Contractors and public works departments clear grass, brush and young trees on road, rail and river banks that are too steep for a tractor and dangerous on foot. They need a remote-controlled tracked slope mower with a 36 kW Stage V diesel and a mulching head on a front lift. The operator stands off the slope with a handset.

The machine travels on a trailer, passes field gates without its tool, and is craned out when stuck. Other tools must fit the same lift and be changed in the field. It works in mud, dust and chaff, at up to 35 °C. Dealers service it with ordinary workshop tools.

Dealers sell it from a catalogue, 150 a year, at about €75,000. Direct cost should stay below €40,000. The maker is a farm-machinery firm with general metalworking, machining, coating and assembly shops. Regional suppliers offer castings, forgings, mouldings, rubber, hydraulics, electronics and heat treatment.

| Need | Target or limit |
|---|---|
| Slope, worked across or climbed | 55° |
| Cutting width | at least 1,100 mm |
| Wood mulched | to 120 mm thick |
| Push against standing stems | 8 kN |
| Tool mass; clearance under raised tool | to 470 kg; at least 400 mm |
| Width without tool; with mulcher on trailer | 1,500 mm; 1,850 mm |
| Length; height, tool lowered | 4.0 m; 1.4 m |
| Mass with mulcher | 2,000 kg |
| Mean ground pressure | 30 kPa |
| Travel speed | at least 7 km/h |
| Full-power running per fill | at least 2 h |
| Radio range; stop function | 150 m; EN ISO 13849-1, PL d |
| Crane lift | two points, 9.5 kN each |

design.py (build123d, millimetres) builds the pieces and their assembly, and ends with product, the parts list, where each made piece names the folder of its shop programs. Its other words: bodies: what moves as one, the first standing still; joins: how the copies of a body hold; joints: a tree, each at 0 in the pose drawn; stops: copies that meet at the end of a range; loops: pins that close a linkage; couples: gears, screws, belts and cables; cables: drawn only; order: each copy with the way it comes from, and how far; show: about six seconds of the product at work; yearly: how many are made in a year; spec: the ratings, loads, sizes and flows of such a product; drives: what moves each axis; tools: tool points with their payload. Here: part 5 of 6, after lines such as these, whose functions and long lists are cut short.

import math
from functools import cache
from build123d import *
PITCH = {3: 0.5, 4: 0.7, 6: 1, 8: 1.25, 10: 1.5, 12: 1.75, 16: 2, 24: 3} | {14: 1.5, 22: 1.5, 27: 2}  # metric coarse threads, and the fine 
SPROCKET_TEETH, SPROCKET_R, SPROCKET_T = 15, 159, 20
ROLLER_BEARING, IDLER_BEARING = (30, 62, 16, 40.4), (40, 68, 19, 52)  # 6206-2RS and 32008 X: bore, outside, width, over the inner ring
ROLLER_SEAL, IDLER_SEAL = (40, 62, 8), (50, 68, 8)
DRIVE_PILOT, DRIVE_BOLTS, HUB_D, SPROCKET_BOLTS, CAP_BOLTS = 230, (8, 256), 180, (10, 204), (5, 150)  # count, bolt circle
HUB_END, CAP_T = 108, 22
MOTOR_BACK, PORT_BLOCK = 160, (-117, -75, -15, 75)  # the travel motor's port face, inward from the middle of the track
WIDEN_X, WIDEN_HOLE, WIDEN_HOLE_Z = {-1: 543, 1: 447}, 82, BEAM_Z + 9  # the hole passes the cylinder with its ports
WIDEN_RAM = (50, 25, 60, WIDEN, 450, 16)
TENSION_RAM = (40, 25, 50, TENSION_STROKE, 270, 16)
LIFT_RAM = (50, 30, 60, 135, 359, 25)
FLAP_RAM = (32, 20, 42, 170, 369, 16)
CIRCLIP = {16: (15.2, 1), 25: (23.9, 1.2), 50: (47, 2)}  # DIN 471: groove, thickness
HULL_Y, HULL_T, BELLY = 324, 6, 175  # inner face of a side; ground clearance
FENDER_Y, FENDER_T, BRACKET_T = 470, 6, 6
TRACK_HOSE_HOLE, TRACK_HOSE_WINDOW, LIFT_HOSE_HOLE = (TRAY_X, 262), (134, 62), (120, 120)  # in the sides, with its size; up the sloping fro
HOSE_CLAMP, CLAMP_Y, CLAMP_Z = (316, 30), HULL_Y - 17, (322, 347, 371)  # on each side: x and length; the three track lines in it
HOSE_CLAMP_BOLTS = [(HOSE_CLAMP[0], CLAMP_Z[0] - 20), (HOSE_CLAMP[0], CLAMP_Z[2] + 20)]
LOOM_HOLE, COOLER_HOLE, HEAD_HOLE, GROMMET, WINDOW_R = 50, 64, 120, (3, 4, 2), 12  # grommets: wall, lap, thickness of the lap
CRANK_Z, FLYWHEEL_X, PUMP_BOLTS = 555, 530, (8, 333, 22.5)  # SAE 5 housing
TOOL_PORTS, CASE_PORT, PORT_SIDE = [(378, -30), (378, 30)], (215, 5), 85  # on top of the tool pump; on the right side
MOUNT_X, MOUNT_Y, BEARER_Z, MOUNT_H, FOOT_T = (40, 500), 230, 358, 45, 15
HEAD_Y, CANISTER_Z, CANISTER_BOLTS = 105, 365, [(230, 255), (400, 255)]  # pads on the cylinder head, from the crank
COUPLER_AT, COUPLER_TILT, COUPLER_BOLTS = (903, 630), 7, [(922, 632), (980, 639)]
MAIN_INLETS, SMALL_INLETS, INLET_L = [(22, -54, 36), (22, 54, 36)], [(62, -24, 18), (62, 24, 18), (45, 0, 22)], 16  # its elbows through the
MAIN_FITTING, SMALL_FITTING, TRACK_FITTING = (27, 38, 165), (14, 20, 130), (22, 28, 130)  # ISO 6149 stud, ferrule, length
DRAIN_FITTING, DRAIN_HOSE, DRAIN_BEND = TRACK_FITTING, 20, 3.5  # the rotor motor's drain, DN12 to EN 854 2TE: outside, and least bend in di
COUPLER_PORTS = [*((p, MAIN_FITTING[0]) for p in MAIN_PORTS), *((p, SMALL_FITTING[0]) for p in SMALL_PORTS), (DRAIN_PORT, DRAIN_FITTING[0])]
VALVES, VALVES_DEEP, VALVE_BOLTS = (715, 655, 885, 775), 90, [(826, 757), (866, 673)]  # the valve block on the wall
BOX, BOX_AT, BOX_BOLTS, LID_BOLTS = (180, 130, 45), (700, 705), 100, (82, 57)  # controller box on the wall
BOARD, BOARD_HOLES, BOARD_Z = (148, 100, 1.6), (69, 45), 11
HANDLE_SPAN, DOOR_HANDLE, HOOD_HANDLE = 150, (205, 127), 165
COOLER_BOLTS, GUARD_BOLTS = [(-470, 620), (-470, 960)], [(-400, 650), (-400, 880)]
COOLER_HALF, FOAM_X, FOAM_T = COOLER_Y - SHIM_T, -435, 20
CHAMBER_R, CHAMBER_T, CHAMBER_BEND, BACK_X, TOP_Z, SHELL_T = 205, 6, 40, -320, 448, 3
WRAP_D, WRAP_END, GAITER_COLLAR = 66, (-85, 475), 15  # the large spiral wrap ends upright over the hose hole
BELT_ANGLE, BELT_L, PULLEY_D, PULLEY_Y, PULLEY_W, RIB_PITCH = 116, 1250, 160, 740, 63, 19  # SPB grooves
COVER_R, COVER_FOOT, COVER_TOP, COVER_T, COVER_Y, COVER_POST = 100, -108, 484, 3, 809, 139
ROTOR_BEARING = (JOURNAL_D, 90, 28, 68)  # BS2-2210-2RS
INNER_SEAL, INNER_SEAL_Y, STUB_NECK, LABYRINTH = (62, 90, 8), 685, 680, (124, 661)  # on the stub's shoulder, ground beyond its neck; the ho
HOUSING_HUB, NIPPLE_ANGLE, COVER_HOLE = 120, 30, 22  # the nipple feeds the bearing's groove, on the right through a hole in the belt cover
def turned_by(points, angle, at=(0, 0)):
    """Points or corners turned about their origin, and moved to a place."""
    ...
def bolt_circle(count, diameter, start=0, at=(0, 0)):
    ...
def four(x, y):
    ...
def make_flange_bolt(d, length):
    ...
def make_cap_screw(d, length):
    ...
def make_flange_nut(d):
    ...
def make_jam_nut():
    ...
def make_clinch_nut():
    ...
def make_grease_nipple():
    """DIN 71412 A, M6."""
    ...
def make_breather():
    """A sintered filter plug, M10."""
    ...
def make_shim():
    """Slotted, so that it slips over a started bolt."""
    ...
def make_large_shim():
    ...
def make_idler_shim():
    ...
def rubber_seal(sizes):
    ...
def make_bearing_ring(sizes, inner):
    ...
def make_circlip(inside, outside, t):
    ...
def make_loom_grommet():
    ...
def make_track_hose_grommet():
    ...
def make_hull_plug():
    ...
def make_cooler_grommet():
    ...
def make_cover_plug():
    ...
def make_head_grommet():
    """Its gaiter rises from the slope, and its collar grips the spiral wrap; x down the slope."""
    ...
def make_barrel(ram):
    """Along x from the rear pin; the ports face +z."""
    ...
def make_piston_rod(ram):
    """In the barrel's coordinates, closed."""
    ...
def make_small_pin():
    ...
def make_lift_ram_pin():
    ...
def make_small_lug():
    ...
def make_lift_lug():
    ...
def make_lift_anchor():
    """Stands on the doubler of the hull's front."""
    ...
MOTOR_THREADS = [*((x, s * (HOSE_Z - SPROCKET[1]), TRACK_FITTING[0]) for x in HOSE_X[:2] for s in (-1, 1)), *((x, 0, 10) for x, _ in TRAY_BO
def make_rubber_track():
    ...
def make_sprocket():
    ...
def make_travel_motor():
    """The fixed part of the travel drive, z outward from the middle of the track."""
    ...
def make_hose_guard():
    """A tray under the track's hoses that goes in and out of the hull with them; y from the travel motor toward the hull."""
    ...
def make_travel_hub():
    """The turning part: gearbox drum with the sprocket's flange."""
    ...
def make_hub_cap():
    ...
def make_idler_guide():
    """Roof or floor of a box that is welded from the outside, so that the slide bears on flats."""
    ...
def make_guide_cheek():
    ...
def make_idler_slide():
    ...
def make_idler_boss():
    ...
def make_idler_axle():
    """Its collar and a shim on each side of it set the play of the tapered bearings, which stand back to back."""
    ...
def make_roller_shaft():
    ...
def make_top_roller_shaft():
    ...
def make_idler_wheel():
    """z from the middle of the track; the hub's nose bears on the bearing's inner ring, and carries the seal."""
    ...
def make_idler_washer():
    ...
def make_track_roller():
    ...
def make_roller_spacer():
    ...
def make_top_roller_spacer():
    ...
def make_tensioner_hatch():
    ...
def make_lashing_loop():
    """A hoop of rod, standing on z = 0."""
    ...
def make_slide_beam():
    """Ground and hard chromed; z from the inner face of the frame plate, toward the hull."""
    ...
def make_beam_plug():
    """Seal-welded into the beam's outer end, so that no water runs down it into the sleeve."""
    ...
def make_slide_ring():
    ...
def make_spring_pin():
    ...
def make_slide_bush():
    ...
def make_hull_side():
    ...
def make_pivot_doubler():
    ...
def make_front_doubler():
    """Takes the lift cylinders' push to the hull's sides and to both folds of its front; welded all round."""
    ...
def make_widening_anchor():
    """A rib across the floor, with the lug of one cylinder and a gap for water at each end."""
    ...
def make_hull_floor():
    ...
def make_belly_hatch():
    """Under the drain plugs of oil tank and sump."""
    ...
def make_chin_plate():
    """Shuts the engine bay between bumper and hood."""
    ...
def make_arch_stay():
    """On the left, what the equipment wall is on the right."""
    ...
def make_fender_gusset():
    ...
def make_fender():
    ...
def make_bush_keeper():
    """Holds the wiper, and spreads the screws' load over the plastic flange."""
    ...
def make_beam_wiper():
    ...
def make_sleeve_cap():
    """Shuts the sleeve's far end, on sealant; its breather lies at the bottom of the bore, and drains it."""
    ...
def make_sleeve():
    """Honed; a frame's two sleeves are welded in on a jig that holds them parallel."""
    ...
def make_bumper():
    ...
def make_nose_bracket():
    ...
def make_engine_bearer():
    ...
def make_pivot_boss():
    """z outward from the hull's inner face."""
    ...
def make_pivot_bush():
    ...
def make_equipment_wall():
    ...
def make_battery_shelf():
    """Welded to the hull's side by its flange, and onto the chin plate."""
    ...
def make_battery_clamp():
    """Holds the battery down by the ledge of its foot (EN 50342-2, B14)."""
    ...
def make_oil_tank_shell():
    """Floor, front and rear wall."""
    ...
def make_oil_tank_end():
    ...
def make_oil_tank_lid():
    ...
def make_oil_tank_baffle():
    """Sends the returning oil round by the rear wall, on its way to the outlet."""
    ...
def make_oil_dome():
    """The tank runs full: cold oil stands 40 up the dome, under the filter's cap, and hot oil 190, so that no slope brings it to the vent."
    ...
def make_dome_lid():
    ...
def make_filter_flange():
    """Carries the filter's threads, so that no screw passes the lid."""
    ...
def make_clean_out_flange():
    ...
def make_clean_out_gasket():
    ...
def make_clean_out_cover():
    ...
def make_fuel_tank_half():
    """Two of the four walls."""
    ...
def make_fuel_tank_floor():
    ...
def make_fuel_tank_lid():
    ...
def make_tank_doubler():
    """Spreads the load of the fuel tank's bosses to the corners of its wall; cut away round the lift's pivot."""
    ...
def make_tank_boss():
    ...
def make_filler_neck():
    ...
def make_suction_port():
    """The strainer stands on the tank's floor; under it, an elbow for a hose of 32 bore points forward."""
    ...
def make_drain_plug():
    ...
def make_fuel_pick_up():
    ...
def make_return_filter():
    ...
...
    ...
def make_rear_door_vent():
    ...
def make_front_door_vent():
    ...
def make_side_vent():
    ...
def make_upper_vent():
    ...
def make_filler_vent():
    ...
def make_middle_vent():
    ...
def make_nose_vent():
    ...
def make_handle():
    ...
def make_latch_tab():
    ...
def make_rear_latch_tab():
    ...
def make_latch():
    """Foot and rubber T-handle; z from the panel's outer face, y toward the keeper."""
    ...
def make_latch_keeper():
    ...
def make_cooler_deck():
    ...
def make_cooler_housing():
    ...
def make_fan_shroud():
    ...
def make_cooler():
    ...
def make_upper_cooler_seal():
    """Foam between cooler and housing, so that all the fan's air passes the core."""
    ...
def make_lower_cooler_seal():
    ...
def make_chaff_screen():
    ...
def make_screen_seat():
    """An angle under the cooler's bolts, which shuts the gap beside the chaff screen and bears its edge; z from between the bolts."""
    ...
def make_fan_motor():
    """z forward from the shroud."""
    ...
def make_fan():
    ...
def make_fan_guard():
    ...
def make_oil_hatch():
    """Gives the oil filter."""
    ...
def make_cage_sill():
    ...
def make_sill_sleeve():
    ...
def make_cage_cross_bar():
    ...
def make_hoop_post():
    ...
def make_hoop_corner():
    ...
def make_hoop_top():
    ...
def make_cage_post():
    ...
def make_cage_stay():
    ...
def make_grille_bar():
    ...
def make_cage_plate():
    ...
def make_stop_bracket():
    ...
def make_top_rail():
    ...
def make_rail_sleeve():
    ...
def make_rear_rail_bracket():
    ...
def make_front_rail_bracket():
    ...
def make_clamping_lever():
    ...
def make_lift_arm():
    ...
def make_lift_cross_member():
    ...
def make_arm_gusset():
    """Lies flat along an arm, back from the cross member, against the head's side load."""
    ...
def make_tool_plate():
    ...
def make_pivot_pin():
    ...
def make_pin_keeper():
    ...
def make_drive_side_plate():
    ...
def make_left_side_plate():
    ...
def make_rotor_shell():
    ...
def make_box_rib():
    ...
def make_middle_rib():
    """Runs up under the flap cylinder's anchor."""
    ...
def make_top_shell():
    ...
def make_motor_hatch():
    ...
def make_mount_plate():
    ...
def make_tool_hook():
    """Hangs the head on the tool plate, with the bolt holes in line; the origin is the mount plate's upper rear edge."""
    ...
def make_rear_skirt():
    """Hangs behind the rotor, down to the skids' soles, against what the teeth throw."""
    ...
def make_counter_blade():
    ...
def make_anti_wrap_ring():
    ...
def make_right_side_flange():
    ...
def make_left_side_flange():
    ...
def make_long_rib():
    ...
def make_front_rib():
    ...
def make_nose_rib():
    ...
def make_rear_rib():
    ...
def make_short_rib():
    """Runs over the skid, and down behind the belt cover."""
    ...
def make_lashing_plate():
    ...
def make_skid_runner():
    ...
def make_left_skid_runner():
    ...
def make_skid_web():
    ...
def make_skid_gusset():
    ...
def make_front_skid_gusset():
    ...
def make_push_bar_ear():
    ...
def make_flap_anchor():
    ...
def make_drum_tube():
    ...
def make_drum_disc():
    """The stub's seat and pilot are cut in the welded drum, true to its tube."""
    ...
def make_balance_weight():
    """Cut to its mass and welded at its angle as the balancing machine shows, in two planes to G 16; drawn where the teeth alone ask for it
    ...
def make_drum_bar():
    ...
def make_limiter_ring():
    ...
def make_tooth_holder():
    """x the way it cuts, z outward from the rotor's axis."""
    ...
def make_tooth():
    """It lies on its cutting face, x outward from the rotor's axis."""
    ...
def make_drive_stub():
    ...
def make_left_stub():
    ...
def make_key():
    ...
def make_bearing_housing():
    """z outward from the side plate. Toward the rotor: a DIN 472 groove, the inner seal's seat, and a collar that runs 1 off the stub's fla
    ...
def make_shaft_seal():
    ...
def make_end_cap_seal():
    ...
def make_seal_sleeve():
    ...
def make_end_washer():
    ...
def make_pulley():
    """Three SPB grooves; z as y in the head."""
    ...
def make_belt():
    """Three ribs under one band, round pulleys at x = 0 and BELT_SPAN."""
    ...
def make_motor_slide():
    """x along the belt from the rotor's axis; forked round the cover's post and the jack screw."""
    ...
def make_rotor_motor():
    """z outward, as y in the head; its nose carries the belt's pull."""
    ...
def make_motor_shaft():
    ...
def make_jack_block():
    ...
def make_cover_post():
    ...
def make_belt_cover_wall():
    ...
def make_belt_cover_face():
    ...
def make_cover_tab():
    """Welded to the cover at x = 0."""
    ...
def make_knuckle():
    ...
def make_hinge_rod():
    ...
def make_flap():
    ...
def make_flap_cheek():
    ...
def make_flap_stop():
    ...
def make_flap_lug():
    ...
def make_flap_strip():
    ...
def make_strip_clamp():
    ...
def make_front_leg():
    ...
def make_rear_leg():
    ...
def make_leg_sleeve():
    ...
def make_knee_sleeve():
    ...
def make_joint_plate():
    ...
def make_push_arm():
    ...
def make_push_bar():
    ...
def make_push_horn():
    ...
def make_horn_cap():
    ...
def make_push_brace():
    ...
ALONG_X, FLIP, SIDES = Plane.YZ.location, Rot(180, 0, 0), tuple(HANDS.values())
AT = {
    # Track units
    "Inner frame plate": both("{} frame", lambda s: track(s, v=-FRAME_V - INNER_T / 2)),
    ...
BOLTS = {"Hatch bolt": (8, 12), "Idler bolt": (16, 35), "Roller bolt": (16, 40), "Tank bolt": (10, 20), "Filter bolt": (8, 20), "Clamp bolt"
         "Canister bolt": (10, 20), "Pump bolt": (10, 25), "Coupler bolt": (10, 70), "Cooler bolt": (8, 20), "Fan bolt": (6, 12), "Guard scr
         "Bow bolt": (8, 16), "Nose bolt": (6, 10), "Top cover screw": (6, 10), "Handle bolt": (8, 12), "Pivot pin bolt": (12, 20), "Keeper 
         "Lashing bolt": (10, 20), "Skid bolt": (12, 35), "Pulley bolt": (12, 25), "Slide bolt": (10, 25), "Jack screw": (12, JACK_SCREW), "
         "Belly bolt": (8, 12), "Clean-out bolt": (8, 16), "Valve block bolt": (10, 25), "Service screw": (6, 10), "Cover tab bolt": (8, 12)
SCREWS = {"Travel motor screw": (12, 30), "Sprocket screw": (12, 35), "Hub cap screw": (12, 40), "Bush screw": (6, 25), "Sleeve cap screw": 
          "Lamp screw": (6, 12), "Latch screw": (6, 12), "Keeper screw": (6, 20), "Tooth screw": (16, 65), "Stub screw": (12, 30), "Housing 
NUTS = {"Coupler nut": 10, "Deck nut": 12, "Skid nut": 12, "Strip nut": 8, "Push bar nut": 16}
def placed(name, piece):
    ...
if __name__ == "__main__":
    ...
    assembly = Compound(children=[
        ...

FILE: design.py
        *placed("Idler guide", make_idler_guide()),  # Idler guide
        *placed("Guide cheek", make_guide_cheek()),  # Guide cheek
        *placed("Grease nipple", make_grease_nipple()),  # Grease nipple
        *placed("Small lug", make_small_lug()),  # Small lug
        *placed("Lashing loop", make_lashing_loop()),  # Lashing loop
        *placed("Slide beam", make_slide_beam()),  # Slide beam
        *placed("Beam plug", make_beam_plug()),  # Beam plug
        *placed("Slide ring", make_slide_ring()),  # Slide ring
        *placed("Spring pin", make_spring_pin()),  # Spring pin
        *placed("Tensioner hatch", make_tensioner_hatch()),  # Tensioner hatch
        *placed("Hatch bolt", make_flange_bolt(*BOLTS["Hatch bolt"])),  # Hatch bolt
        *placed("Tension barrel", make_barrel(TENSION_RAM)),  # Tension barrel
        *placed("Tension rod", make_piston_rod(TENSION_RAM)),  # Tension rod
        *placed("Idler slide", make_idler_slide()),  # Idler slide
        *placed("Idler boss", make_idler_boss()),  # Idler boss
        *placed("Idler axle", make_idler_axle()),  # Idler axle
        *placed("Idler shim", make_idler_shim()),  # Idler shim
        *placed("Idler wheel", make_idler_wheel()),  # Idler wheel
        *placed("Idler washer", make_idler_washer()),  # Idler washer
        *placed("Idler bearing inner ring", make_bearing_ring(IDLER_BEARING, True)),  # Idler bearing inner ring
        *placed("Idler bearing outer ring", make_bearing_ring(IDLER_BEARING, False)),  # Idler bearing outer ring
        *placed("Idler seal", rubber_seal(IDLER_SEAL)),  # Idler seal
        *placed("Idler bolt", make_flange_bolt(*BOLTS["Idler bolt"])),  # Idler bolt
        *placed("Track roller", make_track_roller()),  # Track roller
        *placed("Roller shaft", make_roller_shaft()),  # Roller shaft
        *placed("Top roller shaft", make_top_roller_shaft()),  # Top roller shaft
        *placed("Bearing inner ring", make_bearing_ring(ROLLER_BEARING, True)),  # Bearing inner ring
        *placed("Bearing outer ring", make_bearing_ring(ROLLER_BEARING, False)),  # Bearing outer ring
        *placed("Roller seal", rubber_seal(ROLLER_SEAL)),  # Roller seal
        *placed("Roller spacer", make_roller_spacer()),  # Roller spacer
        *placed("Top roller spacer", make_top_roller_spacer()),  # Top roller spacer
        *placed("Large shim", make_large_shim()),  # Large shim
        *placed("Roller bolt", make_flange_bolt(*BOLTS["Roller bolt"])),  # Roller bolt
        *placed("Travel motor", make_travel_motor()),  # Travel motor
        *placed("Travel hub", make_travel_hub()),  # Travel hub
        *placed("Travel motor screw", make_cap_screw(*SCREWS["Travel motor screw"])),  # Travel motor screw
        *placed("Track hose fitting", make_track_hose_fitting()),  # Track hose fitting
        *placed("Hose guard", make_hose_guard()),  # Hose guard
        *placed("Hose guard bolt", make_flange_bolt(*BOLTS["Hose guard bolt"])),  # Hose guard bolt
        *placed("Sprocket", make_sprocket()),  # Sprocket
        *placed("Sprocket screw", make_cap_screw(*SCREWS["Sprocket screw"])),  # Sprocket screw
        *placed("Hub cap", make_hub_cap()),  # Hub cap
        *placed("Hub cap screw", make_cap_screw(*SCREWS["Hub cap screw"])),  # Hub cap screw
        *placed("Rubber track", make_rubber_track()),  # Rubber track
        *placed("Widening barrel", make_barrel(WIDEN_RAM)),  # Widening barrel
        *placed("Widening rod", make_piston_rod(WIDEN_RAM)),  # Widening rod
        *placed("Small pin", make_small_pin()),  # Small pin
        *placed("Small circlip", make_circlip(CIRCLIP[16][0], 21, CIRCLIP[16][1])),  # Small circlip
        *placed("Hull floor", make_hull_floor()),  # Hull floor
        *placed("Widening anchor", make_widening_anchor()),  # Widening anchor
        *placed("Hull side", make_hull_side()),  # Hull side
        *placed("Fender", make_fender()),  # Fender
        *placed("Sleeve", make_sleeve()),  # Sleeve
        *placed("Slide bush", make_slide_bush()),  # Slide bush
        *placed("Bush keeper", make_bush_keeper()),  # Bush keeper
        *placed("Beam wiper", make_beam_wiper()),  # Beam wiper
        *placed("Sleeve cap", make_sleeve_cap()),  # Sleeve cap
        *placed("Breather", make_breather()),  # Breather
        *placed("Sleeve cap screw", make_cap_screw(*SCREWS["Sleeve cap screw"])),  # Sleeve cap screw
        *placed("Bush screw", make_cap_screw(*SCREWS["Bush screw"])),  # Bush screw
        *placed("Bumper", make_bumper()),  # Bumper
        *placed("Nose bracket", make_nose_bracket()),  # Nose bracket
        *placed("Chin plate", make_chin_plate()),  # Chin plate
        *placed("Arch stay", make_arch_stay()),  # Arch stay
        *placed("Fender gusset", make_fender_gusset()),  # Fender gusset
        *placed("Belly hatch", make_belly_hatch()),  # Belly hatch
        *placed("Belly bolt", make_flange_bolt(*BOLTS["Belly bolt"])),  # Belly bolt
        *placed("Hull plug", make_hull_plug()),  # Hull plug
        *placed("Shim", make_shim()),  # Shim
        *placed("Engine bearer", make_engine_bearer()),  # Engine bearer
        *placed("Pivot doubler", make_pivot_doubler()),  # Pivot doubler
        *placed("Pivot boss", make_pivot_boss()),  # Pivot boss
        *placed("Pivot bush", make_pivot_bush()),  # Pivot bush
        *placed("Equipment wall", make_equipment_wall()),  # Equipment wall
        *placed("Front doubler", make_front_doubler()),  # Front doubler
        *placed("Lift anchor", make_lift_anchor()),  # Lift anchor
        *placed("Loom grommet", make_loom_grommet()),  # Loom grommet
        *placed("Track hose grommet", make_track_hose_grommet()),  # Track hose grommet
        *placed("Hose clamp", make_hose_clamp()),  # Hose clamp
        *placed("Hose clamp bolt", make_flange_bolt(*BOLTS["Hose clamp bolt"])),  # Hose clamp bolt
        *placed("Latch tab", make_latch_tab()),  # Latch tab
        *placed("Rear latch tab", make_rear_latch_tab()),  # Rear latch tab
        *placed("Oil tank shell", make_oil_tank_shell()),  # Oil tank shell
        *placed("Oil tank end", make_oil_tank_end()),  # Oil tank end
        *placed("Oil tank lid", make_oil_tank_lid()),  # Oil tank lid
        *placed("Oil tank baffle", make_oil_tank_baffle()),  # Oil tank baffle
        *placed("Oil dome", make_oil_dome()),  # Oil dome
        *placed("Dome lid", make_dome_lid()),  # Dome lid
        *placed("Fuel tank floor", make_fuel_tank_floor()),  # Fuel tank floor
        *placed("Fuel tank half", make_fuel_tank_half()),  # Fuel tank half
        *placed("Fuel tank lid", make_fuel_tank_lid()),  # Fuel tank lid
        *placed("Tank doubler", make_tank_doubler()),  # Tank doubler
        *placed("Tank boss", make_tank_boss()),  # Tank boss
        *placed("Tank bolt", make_flange_bolt(*BOLTS["Tank bolt"])),  # Tank bolt
        *placed("Filler neck", make_filler_neck()),  # Filler neck
        *placed("Suction port", make_suction_port()),  # Suction port
        *placed("Drain plug", make_drain_plug()),  # Drain plug
        *placed("Clean-out flange", make_clean_out_flange()),  # Clean-out flange
        *placed("Clean-out gasket", make_clean_out_gasket()),  # Clean-out gasket
        *placed("Clean-out cover", make_clean_out_cover()),  # Clean-out cover
        *placed("Clean-out bolt", make_flange_bolt(*BOLTS["Clean-out bolt"])),  # Clean-out bolt
        *placed("Fuel pick-up", make_fuel_pick_up()),  # Fuel pick-up
        *placed("Filter flange", make_filter_flange()),  # Filter flange
        *placed("Return filter", make_return_filter()),  # Return filter
        *placed("Filter bolt", make_flange_bolt(*BOLTS["Filter bolt"])),  # Filter bolt
        *placed("Battery shelf", make_battery_shelf()),  # Battery shelf
        *placed("Battery", make_battery()),  # Battery
        *placed("Battery clamp", make_battery_clamp()),  # Battery clamp
        *placed("Clamp bolt", make_flange_bolt(*BOLTS["Clamp bolt"])),  # Clamp bolt
        *placed("Engine mount", make_engine_mount()),  # Engine mount
        *placed("Mount bolt", make_flange_bolt(*BOLTS["Mount bolt"])),  # Mount bolt
        *placed("Engine", make_engine()),  # Engine
        *placed("Air cleaner", make_air_cleaner()),  # Air cleaner
        *placed("Exhaust filter", make_exhaust_filter()),  # Exhaust filter
        *placed("Canister bolt", make_flange_bolt(*BOLTS["Canister bolt"])),  # Canister bolt
        *placed("Pump stack", make_pump_stack()),  # Pump stack
        *placed("Pump bolt", make_flange_bolt(*BOLTS["Pump bolt"])),  # Pump bolt
        *placed("Valve block", make_valve_block()),  # Valve block
        *placed("Valve block bolt", make_flange_bolt(*BOLTS["Valve block bolt"])),  # Valve block bolt
        *placed("Multi coupler", make_multi_coupler()),  # Multi coupler
        *placed("Main hose fitting", make_main_hose_fitting()),  # Main hose fitting
        *placed("Small hose fitting", make_small_hose_fitting()),  # Small hose fitting
        *placed("Drain hose fitting", make_drain_hose_fitting()),  # Drain hose fitting
        *placed("Main hose elbow", make_main_hose_elbow()),  # Main hose elbow
        *placed("Coupler bolt", make_flange_bolt(*BOLTS["Coupler bolt"])),  # Coupler bolt
        *placed("Coupler nut", make_flange_nut(NUTS["Coupler nut"])),  # Coupler nut
        *placed("Controller box", make_controller_box()),  # Controller box
        *placed("Controller board", make_controller_board()),  # Controller board
        *placed("Board screw", make_cap_screw(*SCREWS["Board screw"])),  # Board screw
        *placed("Controller lid", make_controller_lid()),  # Controller lid
        *placed("Lid screw", make_cap_screw(*SCREWS["Lid screw"])),  # Lid screw
        *placed("Radio receiver", make_radio_receiver()),  # Radio receiver
        *placed("Battery isolator", make_battery_isolator()),  # Battery isolator
        *placed("Stop button", make_stop_button()),  # Stop button
        *placed("Work lamp", make_work_lamp()),  # Work lamp
        *placed("Unit screw", make_cap_screw(*SCREWS["Unit screw"])),  # Unit screw
        *placed("Stop button screw", make_cap_screw(*SCREWS["Stop button screw"])),  # Stop button screw
        *placed("Lamp screw", make_cap_screw(*SCREWS["Lamp screw"])),  # Lamp screw
        *placed("Cooler deck", make_cooler_deck()),  # Cooler deck
        *placed("Cooler housing", make_cooler_housing()),  # Cooler housing
        *placed("Fan shroud", make_fan_shroud()),  # Fan shroud
        *placed("Cooler grommet", make_cooler_grommet()),  # Cooler grommet
        *placed("Cooler", make_cooler()),  # Cooler
        *placed("Upper cooler seal", make_upper_cooler_seal()),  # Upper cooler seal
        *placed("Lower cooler seal", make_lower_cooler_seal()),  # Lower cooler seal
        *placed("Chaff screen", make_chaff_screen()),  # Chaff screen
        *placed("Screen seat", make_screen_seat()),  # Screen seat
        *placed("Oil hatch", make_oil_hatch()),  # Oil hatch
        *placed("Service screw", make_flange_bolt(*BOLTS["Service screw"])),  # Service screw
        *placed("Cooler bolt", make_flange_bolt(*BOLTS["Cooler bolt"])),  # Cooler bolt
        *placed("Fan motor", make_fan_motor()),  # Fan motor
        *placed("Fan", make_fan()),  # Fan
        *placed("Fan bolt", make_flange_bolt(*BOLTS["Fan bolt"])),  # Fan bolt
        *placed("Fan guard", make_fan_guard()),  # Fan guard
        *placed("Guard screw", make_flange_bolt(*BOLTS["Guard screw"])),  # Guard screw
        *placed("Antenna", make_antenna()),  # Antenna
        *placed("Antenna nut", make_jam_nut()),  # Antenna nut
        *placed("Cage sill", make_cage_sill()),  # Cage sill
        *placed("Cage cross bar", make_cage_cross_bar()),  # Cage cross bar
        *placed("Hoop post", make_hoop_post()),  # Hoop post
        *placed("Hoop corner", make_hoop_corner()),  # Hoop corner
        *placed("Hoop top", make_hoop_top()),  # Hoop top
        *placed("Cage post", make_cage_post()),  # Cage post
        *placed("Cage stay", make_cage_stay()),  # Cage stay
        *placed("Grille bar", make_grille_bar()),  # Grille bar
        *placed("Cage plate", make_cage_plate()),  # Cage plate
        *placed("Stop bracket", make_stop_bracket()),  # Stop bracket
        *placed("Sill sleeve", make_sill_sleeve()),  # Sill sleeve
        *placed("Deck bolt", make_flange_bolt(*BOLTS["Deck bolt"])),  # Deck bolt
        *placed("Deck nut", make_flange_nut(NUTS["Deck nut"])),  # Deck nut
        *placed("Rear rail bracket", make_rear_rail_bracket()),  # Rear rail bracket
        *placed("Front rail bracket", make_front_rail_bracket()),  # Front rail bracket
        *placed("Top rail", make_top_rail()),  # Top rail
        *placed("Rail sleeve", make_rail_sleeve()),  # Rail sleeve
        *placed("Clamping lever", make_clamping_lever()),  # Clamping lever
        *placed("Roll bar arch", make_roll_bar_arch()),  # Roll bar arch
        *placed("Arch lug", make_arch_lug()),  # Arch lug
        *placed("Arch gusset", make_arch_gusset()),  # Arch gusset
        *placed("Roll bar beam", make_roll_bar_beam()),  # Roll bar beam
        *placed("Lifting eye", make_lifting_eye()),  # Lifting eye
        *placed("Arch bolt", make_flange_bolt(*BOLTS["Arch bolt"])),  # Arch bolt
        *placed("Hood bow", make_hood_bow()),  # Hood bow

        *placed("Bow bolt", make_flange_bolt(*BOLTS["Bow bolt"])),  # Bow bolt
        *placed("Hood shell", make_hood_shell()),  # Hood shell
        *placed("Hood brow", make_hood_brow()),  # Hood brow
        *placed("Hood nose", make_hood_nose()),  # Hood nose
        *placed("Nose bolt", make_flange_bolt(*BOLTS["Nose bolt"])),  # Nose bolt
        *placed("Right door", make_right_door()),  # Right door
        *placed("Left door", make_left_door()),  # Left door
        *placed("Door hook", make_door_hook()),  # Door hook
        *placed("Top cover", make_top_cover()),  # Top cover
        *placed("Top cover screw", make_flange_bolt(*BOLTS["Top cover screw"])),  # Top cover screw
        *placed("Rear door vent", make_rear_door_vent()),  # Rear door vent
        *placed("Front door vent", make_front_door_vent()),  # Front door vent
        *placed("Side vent", make_side_vent()),  # Side vent
        *placed("Upper vent", make_upper_vent()),  # Upper vent
        *placed("Filler vent", make_filler_vent()),  # Filler vent
        *placed("Middle vent", make_middle_vent()),  # Middle vent
        *placed("Nose vent", make_nose_vent()),  # Nose vent
        *placed("Handle", make_handle()),  # Handle
        *placed("Handle bolt", make_flange_bolt(*BOLTS["Handle bolt"])),  # Handle bolt
        *placed("Latch", make_latch()),  # Latch
        *placed("Latch keeper", make_latch_keeper()),  # Latch keeper
        *placed("Latch screw", make_cap_screw(*SCREWS["Latch screw"])),  # Latch screw
        *placed("Keeper screw", make_cap_screw(*SCREWS["Keeper screw"])),  # Keeper screw
        *placed("Clinch nut", make_clinch_nut()),  # Clinch nut
        *placed("Lift arm", make_lift_arm()),  # Lift arm
        *placed("Lift cross member", make_lift_cross_member()),  # Lift cross member
        *placed("Arm gusset", make_arm_gusset()),  # Arm gusset
        *placed("Lift lug", make_lift_lug()),  # Lift lug
        *placed("Tool plate", make_tool_plate()),  # Tool plate
        *placed("Pivot pin", make_pivot_pin()),  # Pivot pin
        *placed("Pin keeper", make_pin_keeper()),  # Pin keeper
        *placed("Pivot pin bolt", make_flange_bolt(*BOLTS["Pivot pin bolt"])),  # Pivot pin bolt
        *placed("Keeper bolt", make_flange_bolt(*BOLTS["Keeper bolt"])),  # Keeper bolt
        *placed("Lift barrel", make_barrel(LIFT_RAM)),  # Lift barrel
        *placed("Lift rod", make_piston_rod(LIFT_RAM)),  # Lift rod
        *placed("Lift ram pin", make_lift_ram_pin()),  # Lift ram pin
        *placed("Lift circlip", make_circlip(CIRCLIP[25][0], 31, CIRCLIP[25][1])),  # Lift circlip
        *placed("Tool bolt", make_flange_bolt(*BOLTS["Tool bolt"])),  # Tool bolt
        *placed("Rotor shell", make_rotor_shell()),  # Rotor shell
        *placed("Top shell", make_top_shell()),  # Top shell
        *placed("Box rib", make_box_rib()),  # Box rib
        *placed("Middle rib", make_middle_rib()),  # Middle rib
        *placed("Head grommet", make_head_grommet()),  # Head grommet
        *placed("Drive side plate", make_drive_side_plate()),  # Drive side plate
        *placed("Left side plate", make_left_side_plate()),  # Left side plate
        *placed("Mount plate", make_mount_plate()),  # Mount plate
        *placed("Tool hook", make_tool_hook()),  # Tool hook
        *placed("Rear skirt", make_rear_skirt()),  # Rear skirt
        *placed("Counter blade", make_counter_blade()),  # Counter blade
        *placed("Anti-wrap ring", make_anti_wrap_ring()),  # Anti-wrap ring
        *placed("Right side flange", make_right_side_flange()),  # Right side flange
        *placed("Left side flange", make_left_side_flange()),  # Left side flange
        *placed("Long rib", make_long_rib()),  # Long rib
        *placed("Front rib", make_front_rib()),  # Front rib
        *placed("Nose rib", make_nose_rib()),  # Nose rib
        *placed("Rear rib", make_rear_rib()),  # Rear rib
        *placed("Short rib", make_short_rib()),  # Short rib
        *placed("Push bar ear", make_push_bar_ear()),  # Push bar ear
        *placed("Flap anchor", make_flap_anchor()),  # Flap anchor
        *placed("Fixed knuckle", make_knuckle()),  # Fixed knuckle
        *placed("Jack block", make_jack_block()),  # Jack block
        *placed("Cover post", make_cover_post()),  # Cover post
        *placed("Motor hatch", make_motor_hatch()),  # Motor hatch
        *placed("Motor hatch screw", make_flange_bolt(*BOLTS["Motor hatch screw"])),  # Motor hatch screw
        *placed("Lashing plate", make_lashing_plate()),  # Lashing plate
        *placed("Lashing bolt", make_flange_bolt(*BOLTS["Lashing bolt"])),  # Lashing bolt
        *placed("Skid runner", make_skid_runner()),  # Skid runner
        *placed("Left skid runner", make_left_skid_runner()),  # Left skid runner
        *placed("Skid web", make_skid_web()),  # Skid web
        *placed("Skid gusset", make_skid_gusset()),  # Skid gusset
        *placed("Front skid gusset", make_front_skid_gusset()),  # Front skid gusset
        *placed("Skid bolt", make_flange_bolt(*BOLTS["Skid bolt"])),  # Skid bolt
        *placed("Skid nut", make_flange_nut(NUTS["Skid nut"])),  # Skid nut
        *placed("Drum tube", make_drum_tube()),  # Drum tube
        *placed("Drum disc", make_drum_disc()),  # Drum disc
        *placed("Balance weight", make_balance_weight()),  # Balance weight
        *placed("Drum bar", make_drum_bar()),  # Drum bar
        *placed("Limiter ring", make_limiter_ring()),  # Limiter ring
        *placed("Tooth holder", make_tooth_holder()),  # Tooth holder
        *placed("Tooth", make_tooth()),  # Tooth
        *placed("Tooth screw", make_cap_screw(*SCREWS["Tooth screw"])),  # Tooth screw
        *placed("Drive stub", make_drive_stub()),  # Drive stub
        *placed("Left stub", make_left_stub()),  # Left stub
        *placed("Stub screw", make_cap_screw(*SCREWS["Stub screw"])),  # Stub screw
        *placed("Bearing housing", make_bearing_housing()),  # Bearing housing
        *placed("Inner seal", rubber_seal(INNER_SEAL)),  # Inner seal
        *placed("Housing screw", make_cap_screw(*SCREWS["Housing screw"])),  # Housing screw
        *placed("Rotor bearing inner ring", make_bearing_ring(ROTOR_BEARING, True)),  # Rotor bearing inner ring
        *placed("Rotor bearing outer ring", make_bearing_ring(ROTOR_BEARING, False)),  # Rotor bearing outer ring
        *placed("Bearing circlip", make_circlip(80, ROTOR_BEARING[1] + 3.5, 3)),  # Bearing circlip
        *placed("Stub circlip", make_circlip(CIRCLIP[50][0], 58, CIRCLIP[50][1])),  # Stub circlip
        *placed("Shaft seal", make_shaft_seal()),  # Shaft seal
        *placed("End cap seal", make_end_cap_seal()),  # End cap seal
        *placed("Seal sleeve", make_seal_sleeve()),  # Seal sleeve
        *placed("Key", make_key()),  # Key
        *placed("Pulley", make_pulley()),  # Pulley
        *placed("End washer", make_end_washer()),  # End washer
        *placed("Pulley bolt", make_flange_bolt(*BOLTS["Pulley bolt"])),  # Pulley bolt
        *placed("Belt", make_belt()),  # Belt
        *placed("Motor slide", make_motor_slide()),  # Motor slide
        *placed("Slide bolt", make_flange_bolt(*BOLTS["Slide bolt"])),  # Slide bolt
        *placed("Rotor motor", make_rotor_motor()),  # Rotor motor
        *placed("Motor shaft", make_motor_shaft()),  # Motor shaft
        *placed("Motor screw", make_cap_screw(*SCREWS["Motor screw"])),  # Motor screw
        *placed("Jack screw", make_flange_bolt(*BOLTS["Jack screw"])),  # Jack screw
        *placed("Jam nut", make_jam_nut()),  # Jam nut
        *placed("Belt cover wall", make_belt_cover_wall()),  # Belt cover wall
        *placed("Belt cover face", make_belt_cover_face()),  # Belt cover face
        *placed("Cover plug", make_cover_plug()),  # Cover plug
        *placed("Cover tab", make_cover_tab()),  # Cover tab
        *placed("Cover tab bolt", make_flange_bolt(*BOLTS["Cover tab bolt"])),  # Cover tab bolt
        *placed("Belt cover bolt", make_flange_bolt(*BOLTS["Belt cover bolt"])),  # Belt cover bolt
        *placed("Flap", make_flap()),  # Flap
        *placed("Knuckle", make_knuckle()),  # Knuckle
        *placed("Flap cheek", make_flap_cheek()),  # Flap cheek
        *placed("Flap stop", make_flap_stop()),  # Flap stop
        *placed("Flap lug", make_flap_lug()),  # Flap lug
        *placed("Flap strip", make_flap_strip()),  # Flap strip
        *placed("Strip clamp", make_strip_clamp()),  # Strip clamp
        *placed("Strip bolt", make_flange_bolt(*BOLTS["Strip bolt"])),  # Strip bolt
        *placed("Strip nut", make_flange_nut(NUTS["Strip nut"])),  # Strip nut
        *placed("Hinge rod", make_hinge_rod()),  # Hinge rod
        *placed("Hinge bolt", make_flange_bolt(*BOLTS["Hinge bolt"])),  # Hinge bolt
        *placed("Flap barrel", make_barrel(FLAP_RAM)),  # Flap barrel
        *placed("Flap rod", make_piston_rod(FLAP_RAM)),  # Flap rod
        *placed("Front leg", make_front_leg()),  # Front leg
        *placed("Rear leg", make_rear_leg()),  # Rear leg
        *placed("Joint plate", make_joint_plate()),  # Joint plate
        *placed("Push arm", make_push_arm()),  # Push arm
        *placed("Push bar", make_push_bar()),  # Push bar
        *placed("Push horn", make_push_horn()),  # Push horn
        *placed("Horn cap", make_horn_cap()),  # Horn cap
        *placed("Push brace", make_push_brace()),  # Push brace
        *placed("Leg sleeve", make_leg_sleeve()),  # Leg sleeve
        *placed("Knee sleeve", make_knee_sleeve()),  # Knee sleeve
        *placed("Push bar bolt", make_flange_bolt(*BOLTS["Push bar bolt"])),  # Push bar bolt
        *placed("Push bar nut", make_flange_nut(NUTS["Push bar nut"])),  # Push bar nut
    ])


# ---------------------------------------------------------------- Product
def copies(name, *which):
    """Names of a piece's copies: all, or those of the given numbers."""
    return [f"{name}-{k}" for k in which or range(1, len(AT[name]) + 1)]


def copy_at(copy):
    name, _, number = copy.rpartition("-")
    return AT[name][int(number) - 1]


def half(name, s):
    """The copies of a piece on one side of the machine."""
    return [copy for copy in copies(name) if copy_at(copy)[1].position.Y * s > 0]


def point(place, *local):
    return [round(v, 3) for v in (place * Pos(*local)).position]


def way(place, *local):
    return [round(b - a, 5) for a, b in zip(place.position, (place * Pos(*local)).position)]


def made(material, finish, *names):
    return {name: {"folder": name.lower().replace(" ", "_").replace("-", "_"), "material": material, "finish": finish} for name in names}


def bought(what, finish, material="steel", **more):
    return {"bought": what, "finish": finish, "material": material, **more}


def thread(d, start, end, male=False):
    return {"male": male, "d": d, "pitch": PITCH[d], "from": list(start), "to": list(end)}


def cylinder(use, ram, grams, valve=""):
    what = f"hydraulic cylinder {ram[0]}/{ram[1]} x {ram[3]}, fork ends for {ram[5]} mm pins, 200 bar{valve}"
    return {f"{use} barrel": bought(what, DARK, grams=grams[0]), f"{use} rod": bought(what, "chrome", "steel, hard chromed", grams=grams[1])}


RED, DARK, BLACK, ZINC = "#d2232a paint", "#2b3442 paint", "#16181c paint", "zinc steel"
S355, WEAR, DC01, C45, CRMO = "structural steel S355", "wear steel 450 HB", "steel DC01", "steel C45", "alloy steel 42CrMo4"
RUNNERS, SIDE_RIBS = ("Skid runner", "Left skid runner"), ("Long rib", "Short rib", "Front rib", "Nose rib", "Rear rib")
TRAVEL_DRIVE = "travel drive, 1500 N m continuous and 1800 N m peak at the hub: piston motor 12 cc, 320 bar, with speed encoder, spring brake 60 N m and planetary gearbox 33:1"
ROTOR_MOTOR = "axial piston motor 30 cc, 320 bar, 80 l/min, SAE B four-bolt, with flushing valve, overhung-load bearing and speed encoder"
ROLLER_BEARING_NAME, IDLER_BEARING_NAME = "ball bearing 6206-2RS, 30 x 62 x 16, sealed", "tapered roller bearing 32008 X, 40 x 68 x 19, packed with grease"
ROTOR_BEARING_NAME, FAN_NAME = "spherical roller bearing BS2-2210-2RS, 50 x 90 x 28, sealed, with lubrication groove", "reversing fan 400 mm on a hydraulic gear motor 4 cc with speed encoder and wire finger guard"
LATCH_NAME, BOX_NAME, COUPLER_NAME = "rubber T-handle draw latch 125 mm with keeper", "die-cast enclosure 180 x 130 x 49, IP67, with gasket, vent and six M20 glands", "multi-coupler, steel, two 3/4, one 1/2 and two 3/8 flat-face lines with bulkhead elbows and a plug, ISO 6149 ports, 350 bar"

PIECES = {
    **made(S355, DARK, "Inner frame plate", "Outer frame plate", "Frame roof", "Roller ear", "Bulkhead", "Anchor plate", "Idler guide", "Small lug", "Lashing loop", "Tensioner hatch", "Idler boss",
           "Hull floor", "Widening anchor", "Hull side", "Pivot doubler", "Lift anchor", "Fender", "Sleeve", "Bumper", "Nose bracket", "Engine bearer", "Pivot boss", "Equipment wall", "Lift lug", "Latch tab", "Rear latch tab", "Battery shelf", "Tank boss",
           "Cooler deck", "Cooler housing", "Fan shroud", "Cage sill", "Sill sleeve", "Cage cross bar", "Hoop post", "Hoop corner", "Hoop top", "Cage post", "Cage stay", "Grille bar", "Cage plate",
           "Rear rail bracket", "Front rail bracket", "Top rail", "Rail sleeve", "Roll bar arch", "Roll bar beam", "Hood bow", "Lift arm", "Lift cross member", "Tool plate", "Lashing plate", "Skid web", "Skid gusset",
           "Motor slide", "Front leg", "Rear leg", "Leg sleeve", "Knee sleeve", "Joint plate", "Push arm", "Push bar", "Push horn", "Horn cap", "Push brace",
           "Guide cheek", "Chin plate", "Arch stay", "Arch lug", "Fender gusset", "Belly hatch", "Stop bracket", "Arm gusset", "Beam plug", "Hose guard", "Front doubler", "Front skid gusset", "Arch gusset"),
    **made(S355, RED, "Top shell", "Box rib", "Door hook", "Drive side plate", "Left side plate", "Mount plate", "Right side flange", "Left side flange", "Long rib", "Short rib", "Push bar ear", "Flap anchor",
           "Jack block", "Cover post", "Flap", "Knuckle", "Flap cheek", "Flap lug", "Middle rib", "Tool hook", "Flap stop", "Front rib", "Nose rib", "Rear rib"),
    "Fixed knuckle": made(S355, RED, "Knuckle")["Knuckle"],
    **made(S355, BLACK, "Drum tube", "Drum disc", "Drum bar", "Balance weight", "Anti-wrap ring", "Strip clamp"),
    **made(S355, ZINC, "Pin keeper", "Bush keeper", "End washer", "Idler washer", "Sleeve cap"),
    **made("galvanised steel DX51D", ZINC, "Shim", "Large shim"),
    **made(WEAR, BLACK, "Rotor shell", "Counter blade", "Limiter ring", "Tooth holder"),
    **made(WEAR, DARK, *RUNNERS, "Idler slide"),
    **made(CRMO, "chrome", "Slide beam"),
    **made(DC01, RED, "Hood shell", "Hood brow", "Hood nose", "Right door", "Left door", "Top cover", "Motor hatch"),
    **made(DC01, DARK, "Belt cover wall", "Belt cover face", "Cover tab", "Screen seat", "Oil tank shell", "Oil tank end", "Fuel tank floor", "Fuel tank half", "Fuel tank lid"),
    **made(DC01, "steel", "Oil tank baffle"),
    **made(S355, DARK, "Oil tank lid", "Oil dome", "Dome lid", "Filter flange", "Battery clamp", "Tank doubler", "Clean-out flange", "Clean-out cover"),
    **made(DC01, BLACK, "Rear door vent", "Front door vent", "Side vent", "Upper vent", "Filler vent", "Middle vent", "Nose vent", "Fan guard", "Oil hatch", "Chaff screen"),
    **made(C45, BLACK, "Sprocket", "Track roller", "Idler wheel"),
    **made(C45, DARK, "Hub cap", "Bearing housing"),
    **made(C45, ZINC, "Idler axle", "Roller shaft", "Top roller shaft", "Roller spacer", "Top roller spacer"),
    **made(CRMO, "blackened steel", "Small pin", "Lift ram pin", "Pivot pin", "Drive stub", "Left stub", "Seal sleeve", "Tooth"),
    **made(C45, ZINC, "Hinge rod"),
    **made("acetal (POM)", "black plastic", "Slide ring", "Slide bush"),
    **made("rubber", "black rubber", "Flap strip", "Rear skirt"),
    **made("rubber NBR", "black rubber", "Beam wiper", "Clean-out gasket"),
    **made("foam", "black foam", "Upper cooler seal", "Lower cooler seal"),
    **made("FR4", "green", "Controller board"),
    **{name: bought(f"hex flange bolt M{d} x {length}, class 10.9, zinc flake, serrated, DIN 6921" + ", with thread lock" * (name != "Jack screw"), ZINC, threads=[thread(d, (0, 0, -PITCH[d]), (0, 0, -length), True)]) for name, (d, length) in BOLTS.items()},
    **{name: {"bought": f"ISO4762 M{d}x{length} with thread lock"} for name, (d, length) in SCREWS.items()},
    **{name: bought(f"serrated flange nut M{d}, class 10, zinc flake, DIN 6923", ZINC, threads=[thread(d, (0, 0, 0), (0, 0, d))]) for name, d in NUTS.items()},
    "Jam nut": {"bought": "ISO4035 M12"}, "Antenna nut": {"bought": "ISO4035 M12"}, "Clinch nut": {"bought": "CLINCH M6"},
    "Bearing inner ring": bought(ROLLER_BEARING_NAME, "steel", grams=65), "Bearing outer ring": bought(ROLLER_BEARING_NAME, "steel", grams=135),
    "Idler bearing inner ring": bought(IDLER_BEARING_NAME, "steel", grams=130), "Idler bearing outer ring": bought(IDLER_BEARING_NAME, "steel", grams=140),
    **{f"{use} seal": bought("cassette shaft seal {} x {} x {}, NBR, with mud labyrinth".format(*sizes), "black rubber", "rubber NBR") for use, sizes in (("Roller", ROLLER_SEAL), ("Idler", IDLER_SEAL))},
    "Grease nipple": bought("grease nipple DIN 71412 A M6", ZINC, threads=[thread(6, (0, 0, 0), (0, 0, -5.5), True)]),
    "Breather": bought("breather filter plug M10, sintered bronze, 40 micron", "brass", "brass", grams=9, threads=[thread(10, (0, 0, 0), (0, 0, -6), True)]),
    "Idler shim": bought("shim ring DIN 988 40 x 50, 1 to 1.4 thick, picked to suit", "steel", grams=5.5),
    "Hose clamp": bought("hose clamp for 20, 22 and 22, polypropylene halves, steel cover tapped M8", "black plastic", "PP and steel", grams=190, threads=[thread(8, (0, 0, z), (0, 2 * (HULL_Y - CLAMP_Y), z)) for _, z in HOSE_CLAMP_BOLTS]),
    **{f"{use} plug": bought(f"blind rubber grommet, EPDM, for a {hole} hole in {t} mm sheet", "black rubber", "rubber EPDM") for use, hole, t in (("Hull", WIDEN_HOLE, HULL_T), ("Cover", COVER_HOLE, COVER_T))},
    "Rotor bearing inner ring": bought(ROTOR_BEARING_NAME, "steel", grams=280), "Rotor bearing outer ring": bought(ROTOR_BEARING_NAME, "steel", grams=420),
    "Small circlip": bought("shaft circlip DIN 471 16 x 1", "blackened steel", "spring steel", flexible=True),
    "Lift circlip": bought("shaft circlip DIN 471 25 x 1.2", "blackened steel", "spring steel", flexible=True),
    "Stub circlip": bought("shaft circlip DIN 471 50 x 2", "blackened steel", "spring steel", flexible=True),
    "Bearing circlip": bought("bore circlip DIN 472 90 x 3, groove 93.5 x 3.15", "blackened steel", "spring steel"),
    "Spring pin": bought("spring pin ISO 8752 10 x 75", "blackened steel", "spring steel"),
    "Key": bought("parallel key DIN 6885 A 12 x 8 x 36", "steel"),
    "Pivot bush": bought("wrapped bronze bush 30 x 34 x 40, self-lubricating, PTFE lined", "bronze", "bronze"),
    **{f"{use} grommet": bought(f"rubber grommet, EPDM, for a {hole} in {t} mm sheet", "black rubber", "rubber EPDM") for use, hole, t in (
        ("Loom", f"{LOOM_HOLE} hole", HULL_T), ("Track hose", "{} x {} window".format(*TRACK_HOSE_WINDOW), HULL_T), ("Cooler", f"{COOLER_HOLE} hole", BRACKET_T))},
    "Head grommet": bought(f"rubber grommet with gaiter, EPDM, for a {HEAD_HOLE} hole in {SHELL_T} mm sheet and a {WRAP_D} bundle", "black rubber", "rubber EPDM"),
    "Inner seal": bought("shaft seal {} x {} x {}, FKM, with dust lip; fitted so that grease can purge past it".format(*INNER_SEAL), "black rubber", "rubber FKM"),
    "Shaft seal": bought("shaft seal 55 x 72 x 8, NBR, with dust lip", "black rubber", "rubber NBR"),
    "End cap seal": bought("end cap seal 72 x 8, NBR", "black rubber", "rubber NBR"),
    "Pulley": bought("V-belt pulley SPB 160 x 3, bore 40 with keyway", "blackened steel", "cast iron", grams=5200),
    "Belt": bought(f"banded V-belt 3 x XPB {BELT_L}", "black rubber", "rubber", grams=850),
    "Rubber track": bought("rubber track 280 x 72 x 47, steel cords and forged cores, deep lugs", "#1d1c1b rubber", "rubber", grams=58000),
    "Travel motor": bought(TRAVEL_DRIVE, DARK, grams=17000, threads=[thread(d, (x, y, -MOTOR_BACK), (x, y, 20 - MOTOR_BACK)) for x, y, d in MOTOR_THREADS]),
    "Travel hub": bought(TRAVEL_DRIVE, DARK, grams=21000, threads=[*(thread(12, (*p, -SPROCKET_T / 2), (*p, -SPROCKET_T / 2 - 22)) for p in bolt_circle(*SPROCKET_BOLTS)), *(thread(12, (*p, HUB_END), (*p, HUB_END - 24)) for p in bolt_circle(*CAP_BOLTS))]),
    "Rotor motor": bought(ROTOR_MOTOR, BLACK, grams=14500),
    "Motor shaft": bought(ROTOR_MOTOR, "steel", grams=480, threads=[thread(12, (0, 0, PULLEY_Y + 42), (0, 0, PULLEY_Y + 16))]),
    **cylinder("Widening", WIDEN_RAM, (3700, 2200), ", with lock valve"), **cylinder("Tension", TENSION_RAM, (1700, 1100)), **cylinder("Lift", LIFT_RAM, (3500, 2400)), **cylinder("Flap", FLAP_RAM, (1800, 1200)),
    "Engine": bought("three-cylinder turbo diesel engine 1660 cc, 36 kW at 2800 rpm, Stage V, SAE 5 housing, with starter, 55 A alternator and control unit", "dark grey paint", "cast iron", grams=170000,
                     threads=[*(thread(10, (FLYWHEEL_X, *p), (FLYWHEEL_X - 25, *p)) for p in bolt_circle(*PUMP_BOLTS)), *(thread(10, (x, s * HEAD_Y, z), (x, s * (HEAD_Y - 22), z)) for x, z in CANISTER_BOLTS for s in SIDES)]),
    "Engine mount": bought("rubber engine mount 70 x 45, M12 stud and M12 socket, captive", "black rubber", grams=420, threads=[thread(12, (0, 0, 0), (0, 0, -12), True), thread(12, (0, 0, MOUNT_H), (0, 0, MOUNT_H - 18))]),
    "Air cleaner": bought("dry air cleaner 150 mm with foot", "black plastic", "PP", grams=2200),
    "Exhaust filter": bought("diesel particulate filter and silencer with tail pipe", "stainless steel", "stainless steel", grams=14000),
    "Pump stack": bought("pump stack on SAE 5 coupling: two 20 cc and one 30 cc closed-circuit piston pumps, 320 bar, 12 V control, and a 6 cc gear pump", BLACK, "cast iron", grams=56000,
                         threads=[thread(MAIN_FITTING[0], (x, y, PORT_SIDE), (x, y, PORT_SIDE - 20)) for x, y in TOOL_PORTS]),
    "Valve block": bought("valve block, 12 V solenoids, 200 bar: unloader, lift with load-holding seat valves and float, flap with seat valves and 100 bar relief, widening, tension with release and two 0.5 l recoil accumulators, brake, fan", "aluminium", "aluminium", grams=13000,
                          threads=[thread(10, (x, 0, z), (x, 25, z)) for x, z in VALVE_BOLTS]),
    "Multi coupler": bought(COUPLER_NAME, "brass", grams=7000, threads=[thread(d, point(coupler_port(p), 0, 0, 0), point(coupler_port(p), 0, 0, -20)) for p, d in COUPLER_PORTS]
                            + [thread(MAIN_FITTING[0], (x, INLET_L, z), (x, INLET_L - 20, z)) for x, z, _ in turned_by(MAIN_INLETS, COUPLER_TILT, COUPLER_AT)]),
    **{f"{use} hose fitting": bought(f"swaged hose fitting DN{bore} with swivel nut and ISO 6149 stud M{d} x {PITCH[d]:g}, 350 bar", ZINC, grams=grams, threads=[thread(d, (0, 0, 0), (0, 0, -16), True)]) for use, bore, d, grams in (("Main", 19, MAIN_FITTING[0], 650), ("Small", 8, SMALL_FITTING[0], 180), ("Drain", 12, DRAIN_FITTING[0], 330), ("Track", 12, TRACK_FITTING[0], 330))},
    "Main hose elbow": bought("swaged 90 degree hose fitting DN19 with swivel nut and ISO 6149 stud M27 x 2, 350 bar", ZINC, grams=700, threads=[thread(MAIN_FITTING[0], (0, 0, 0), (0, 0, -16), True)]),
    "Cooler": bought("combined water and oil cooler, 45 kW, oil side for 60 l/min with a 1.5 bar bypass", BLACK, "aluminium", grams=24000, threads=[thread(8, (x, s * COOLER_HALF, z), (x, s * (COOLER_HALF - 18), z)) for x, z in COOLER_BOLTS for s in SIDES]),
    "Fan motor": bought(FAN_NAME, BLACK, grams=4200), "Fan": bought(FAN_NAME, "black plastic", "PA6-GF30", grams=1100),
    "Filler neck": bought("weld-on filler neck 50 mm with vented roll-over cap and dipstick", BLACK, grams=600),
    "Suction port": bought("weld-in tank elbow DN32 with strainer", "steel", grams=650),
    "Drain plug": bought("weld-on boss with magnetic drain plug", "steel", grams=120),
    "Fuel pick-up": bought("weld-in fuel pick-up with 585 mm dip tube, strainer and return", "steel", grams=700),
    "Return filter": bought("tank-top return filter, 100 l/min, 10 micron, with a 1.5 bar bypass", "aluminium", "aluminium", grams=1200),
    "Battery": bought("AGM starter battery 12 V 50 Ah, with a 30 A terminal fuse", "black plastic", "PP", grams=15000),
    "Battery isolator": bought("battery isolator switch 12 V 250 A, IP67", "red plastic", "PA6", grams=250),
    "Radio receiver": bought("safety radio receiver 2.4 GHz, 150 m, 12 V, CAN, with two stop contacts and tilt sensor, PL d", "yellow plastic", "PA6", grams=450),
    "Antenna": bought("puck antenna 2.4 GHz, M12 stud", "black plastic", "ASA", grams=80, threads=[thread(12, (0, 0, 0), (0, 0, -14), True)]),
    "Stop button": bought("emergency stop station, die-cast case, 40 mm head, twist release, 2 NC, IP67", "red plastic", "aluminium", grams=320),
    "Work lamp": bought("LED work lamp 12 V 18 W, IP67", "white plastic", "aluminium", grams=320),
    "Controller box": bought(BOX_NAME, "aluminium", "aluminium", grams=620, threads=[*(thread(3, (*p, BOARD_Z), (*p, 3)) for p in four(*BOARD_HOLES)), *(thread(4, (*p, BOX[2]), (*p, BOX[2] - 12)) for p in four(*LID_BOLTS))]),
    "Controller lid": bought(BOX_NAME, "aluminium", "aluminium", grams=240),
    "Lifting eye": bought("lifting eye bolt M24, forged alloy steel, wide collar, 3200 kg", RED, grams=1150, threads=[thread(24, (0, 0, 0), (0, 0, -36), True)]),
    "Clamping lever": bought("adjustable clamping lever M12 x 63, 108 long", ZINC, grams=260, threads=[thread(12, (0, 0, -30), (0, 0, -63), True)]),
    "Handle": bought("bridge handle, 150 centres, M8 inserts", "black plastic", "PA6-GF30", grams=110, threads=[thread(8, (s * HANDLE_SPAN / 2, 0, 0), (s * HANDLE_SPAN / 2, 0, 18)) for s in SIDES]),
    "Latch": bought(LATCH_NAME, "black rubber", "steel and rubber EPDM", grams=70), "Latch keeper": bought(LATCH_NAME, BLACK, grams=30),
}


def joined(how, these, *those):
    """Joins each of these copies (or all copies of a piece) to the nearest copy of those pieces on its body."""
    found = []
    for copy in copies(these) if isinstance(these, str) else these:
        body, place = copy_at(copy)
        mates = [mate for name in those for mate in copies(name) if copy_at(mate)[0] == body]
        found.append([copy, min(mates, key=lambda mate: (copy_at(mate)[1].position - place.position).length), how])
    return found


def welds(base, *names):
    """MAG fillet welds of several pieces onto one kind."""
    return [join for name in names for join in joined("weld", name, *([base] if isinstance(base, str) else base))]


def all_welded(a, b):
    return [[x, y, "weld"] for x in copies(a) for y in copies(b)]


CHEEKS = ("Drive side plate", "Left side plate")
JOINS = [
    *welds("Inner frame plate", "Frame roof", "Bulkhead", "Anchor plate", "Slide beam", copies("Small lug", 3, 4)), *welds("Outer frame plate", "Frame roof", "Bulkhead", "Anchor plate", "Lashing loop"),
    *welds("Inner frame plate", copies("Roller ear", 1, 3)), *welds("Outer frame plate", copies("Roller ear", 2, 4)), *welds("Anchor plate", copies("Small lug", 1, 2)), *welds("Idler slide", "Idler boss"), *welds("Slide beam", "Beam plug"),
    *([rail, mate, "weld"] for s in SIDES for rail in half("Idler guide", s) for mate in (*half("Bulkhead", s), *half("Guide cheek", s))),
    *joined("press", "Spring pin", "Slide beam"), *joined("press", "Spring pin", "Slide ring"),
    *joined("press", "Bearing inner ring", "Roller shaft", "Top roller shaft"), *joined("press", "Bearing outer ring", "Track roller"), *joined("press", "Roller seal", "Track roller"),
    *joined("press", "Idler bearing inner ring", "Idler axle"), *joined("press", "Idler bearing outer ring", "Idler boss"), *joined("press", "Idler seal", "Idler boss"),
    *joined("snap", "Small circlip", "Small pin"), *joined("snap", "Lift circlip", "Lift ram pin"), *joined("snap", "Bearing circlip", "Bearing housing"), ["Stub circlip-1", "Left stub-1", "snap"],
    *joined("snap", copies("Loom grommet", 1, 2, 3), "Equipment wall"), *joined("snap", copies("Loom grommet", 4, 5), "Hull floor"), *joined("snap", "Track hose grommet", "Hull side"),
    *joined("snap", "Hull plug", "Hull side"), *joined("snap", "Cooler grommet", "Fan shroud"), *joined("snap", "Head grommet", "Top shell"), *joined("snap", "Cover plug", "Belt cover wall"),
    *welds("Hull floor", "Hull side", "Widening anchor", "Front doubler"), *all_welded("Front doubler", "Hull side"), *welds("Front doubler", "Lift anchor"), *welds("Hull side", "Fender", "Pivot doubler", "Pivot boss", "Equipment wall", "Arch stay", "Fender gusset"), *welds("Pivot doubler", "Pivot boss"),
    *welds("Fender", "Latch tab", "Rear latch tab", "Fender gusset"), *welds("Bumper", "Nose bracket", "Chin plate"), *all_welded("Chin plate", "Hull side"), *welds("Chin plate", "Battery shelf"), ["Battery shelf-1", "Hull side-2", "weld"],
    *all_welded("Sleeve", "Hull side"), *all_welded("Widening anchor", "Hull side"), *all_welded("Engine bearer", "Hull side"), *all_welded("Bumper", "Hull side"), *joined("press", "Pivot bush", "Pivot boss"),
    *welds("Oil tank shell", "Oil tank end", "Oil tank baffle", "Oil tank lid", "Drain plug"), *welds("Oil tank lid", "Oil tank end", "Oil dome", "Filter flange", "Clean-out flange"), *welds("Oil dome", "Dome lid"), *welds("Fuel tank floor", "Fuel tank half"), *welds("Fuel tank lid", "Fuel tank half"), [*copies("Fuel tank half"), "weld"],
    *welds("Oil tank end", copies("Tank boss")[:8]), *welds("Tank doubler", copies("Tank boss")[8:]), ["Tank doubler-1", "Fuel tank half-1", "weld"], *welds(("Dome lid", "Fuel tank lid"), "Filler neck"), ["Suction port-1", "Oil tank shell-1", "weld"], ["Fuel pick-up-1", "Fuel tank lid-1", "weld"],
    *welds("Cooler housing", "Cooler deck", "Fan shroud"), *welds("Cage sill", "Sill sleeve", "Hoop post", "Cage post"), *welds("Hoop post", "Hoop corner", "Cage stay"), *welds("Cage post", "Cage stay"), *welds("Hoop top", "Hoop corner", "Grille bar"),
    *([bar, mate, "weld"] for bar, name in zip(copies("Cage cross bar"), ("Cage sill", "Cage sill", "Cage post")) for mate in copies(name)), *([bar, "Cage cross bar-2", "weld"] for bar in copies("Grille bar")), ["Cage plate-1", "Cage cross bar-1", "weld"], ["Stop bracket-1", "Cage cross bar-3", "weld"],
    *welds("Hoop corner", "Rear rail bracket"), *welds("Top rail", "Rail sleeve"), *welds("Roll bar arch", "Roll bar beam", "Front rail bracket", "Arch lug", "Arch gusset"),
    ["Upper cooler seal-1", "Cooler housing-1", "glue"], ["Lower cooler seal-1", "Cooler deck-1", "glue"],  # self-adhesive
    *welds("Hood shell", "Hood brow", "Hood nose"), *welds("Hood brow", "Hood nose"),  # TIG, dressed
    *(join for name in ("Side vent", "Upper vent", "Filler vent", "Middle vent", "Nose vent") for join in joined("glue", name, "Hood shell")),  # polyurethane
    *([f"{name}-{k}", door_copy, "glue"] for name in ("Rear door vent", "Front door vent") for k, door_copy in ((1, "Right door-1"), (2, "Left door-1"))),
    *([nut, panel, "press"] for nut, panel in zip(copies("Clinch nut"), ["Right door-1"] * 2 + ["Hood shell-1"] + ["Left door-1"] * 2 + ["Hood shell-1"] + ["Cooler housing-1"] * 4 + ["Top shell-1"] * 4 + ["Cooler housing-1"] * 2 + ["Fan guard-1"] * 2)),
    *([hook, panel, "weld"] for hook, panel in zip(copies("Door hook"), ["Right door-1"] * 2 + ["Left door-1"] * 2)),
    *welds("Lift cross member", "Lift arm", "Lift lug", "Arm gusset"), *welds("Lift arm", "Arm gusset"), *welds("Tool plate", "Lift arm"),
    *welds("Rotor shell", *CHEEKS, "Top shell", "Box rib", "Middle rib", "Counter blade", "Fixed knuckle"), *welds("Top shell", *CHEEKS, "Box rib", "Middle rib", "Mount plate", "Push bar ear", "Flap anchor"),
    *welds("Mount plate", "Box rib", "Middle rib", "Tool hook"),
    *welds(CHEEKS, "Anti-wrap ring", "Right side flange", "Left side flange", *SIDE_RIBS, "Jack block", "Cover post", "Flap stop"), *welds("Front rib", "Nose rib"),
    *welds(RUNNERS, "Skid web", "Skid gusset", "Front skid gusset"), *welds("Skid web", "Skid gusset", "Front skid gusset"), *welds("Belt cover wall", "Belt cover face", ["Cover tab-2"]), ["Cover tab-1", "Belt cover face-1", "weld"],
    *welds("Drum tube", "Drum disc", "Drum bar", "Limiter ring", "Tooth holder"), *welds("Drum disc", "Balance weight"),
    ["Rotor bearing inner ring-1", "Drive stub-1", "press"], ["Rotor bearing inner ring-2", "Left stub-1", "press"], *joined("press", "Shaft seal", "Bearing housing"), *joined("press", "End cap seal", "Bearing housing"), *joined("press", "Inner seal", "Bearing housing"),
    *welds("Flap", "Knuckle", "Flap cheek", "Flap lug"),
    *welds("Front leg", "Joint plate", copies("Leg sleeve", 1, 3)), *welds("Rear leg", copies("Leg sleeve", 2, 4), "Knee sleeve"), *welds("Push arm", "Joint plate", "Push brace"), *welds("Push bar", "Push arm", "Push horn", "Push brace"), *welds("Push horn", "Horn cap"),
]


def joint(name, kind, parent, place, axis=(0, 1, 0), span=None, **more):
    """The body that it moves has the joint's name, unless "moves" says otherwise."""
    return {"name": name, "type": kind, "on": parent, "moves": name, "at": point(place, 0, 0, 0), "axis": way(place, *axis), **({"range": list(span)} if span else {}), **more}
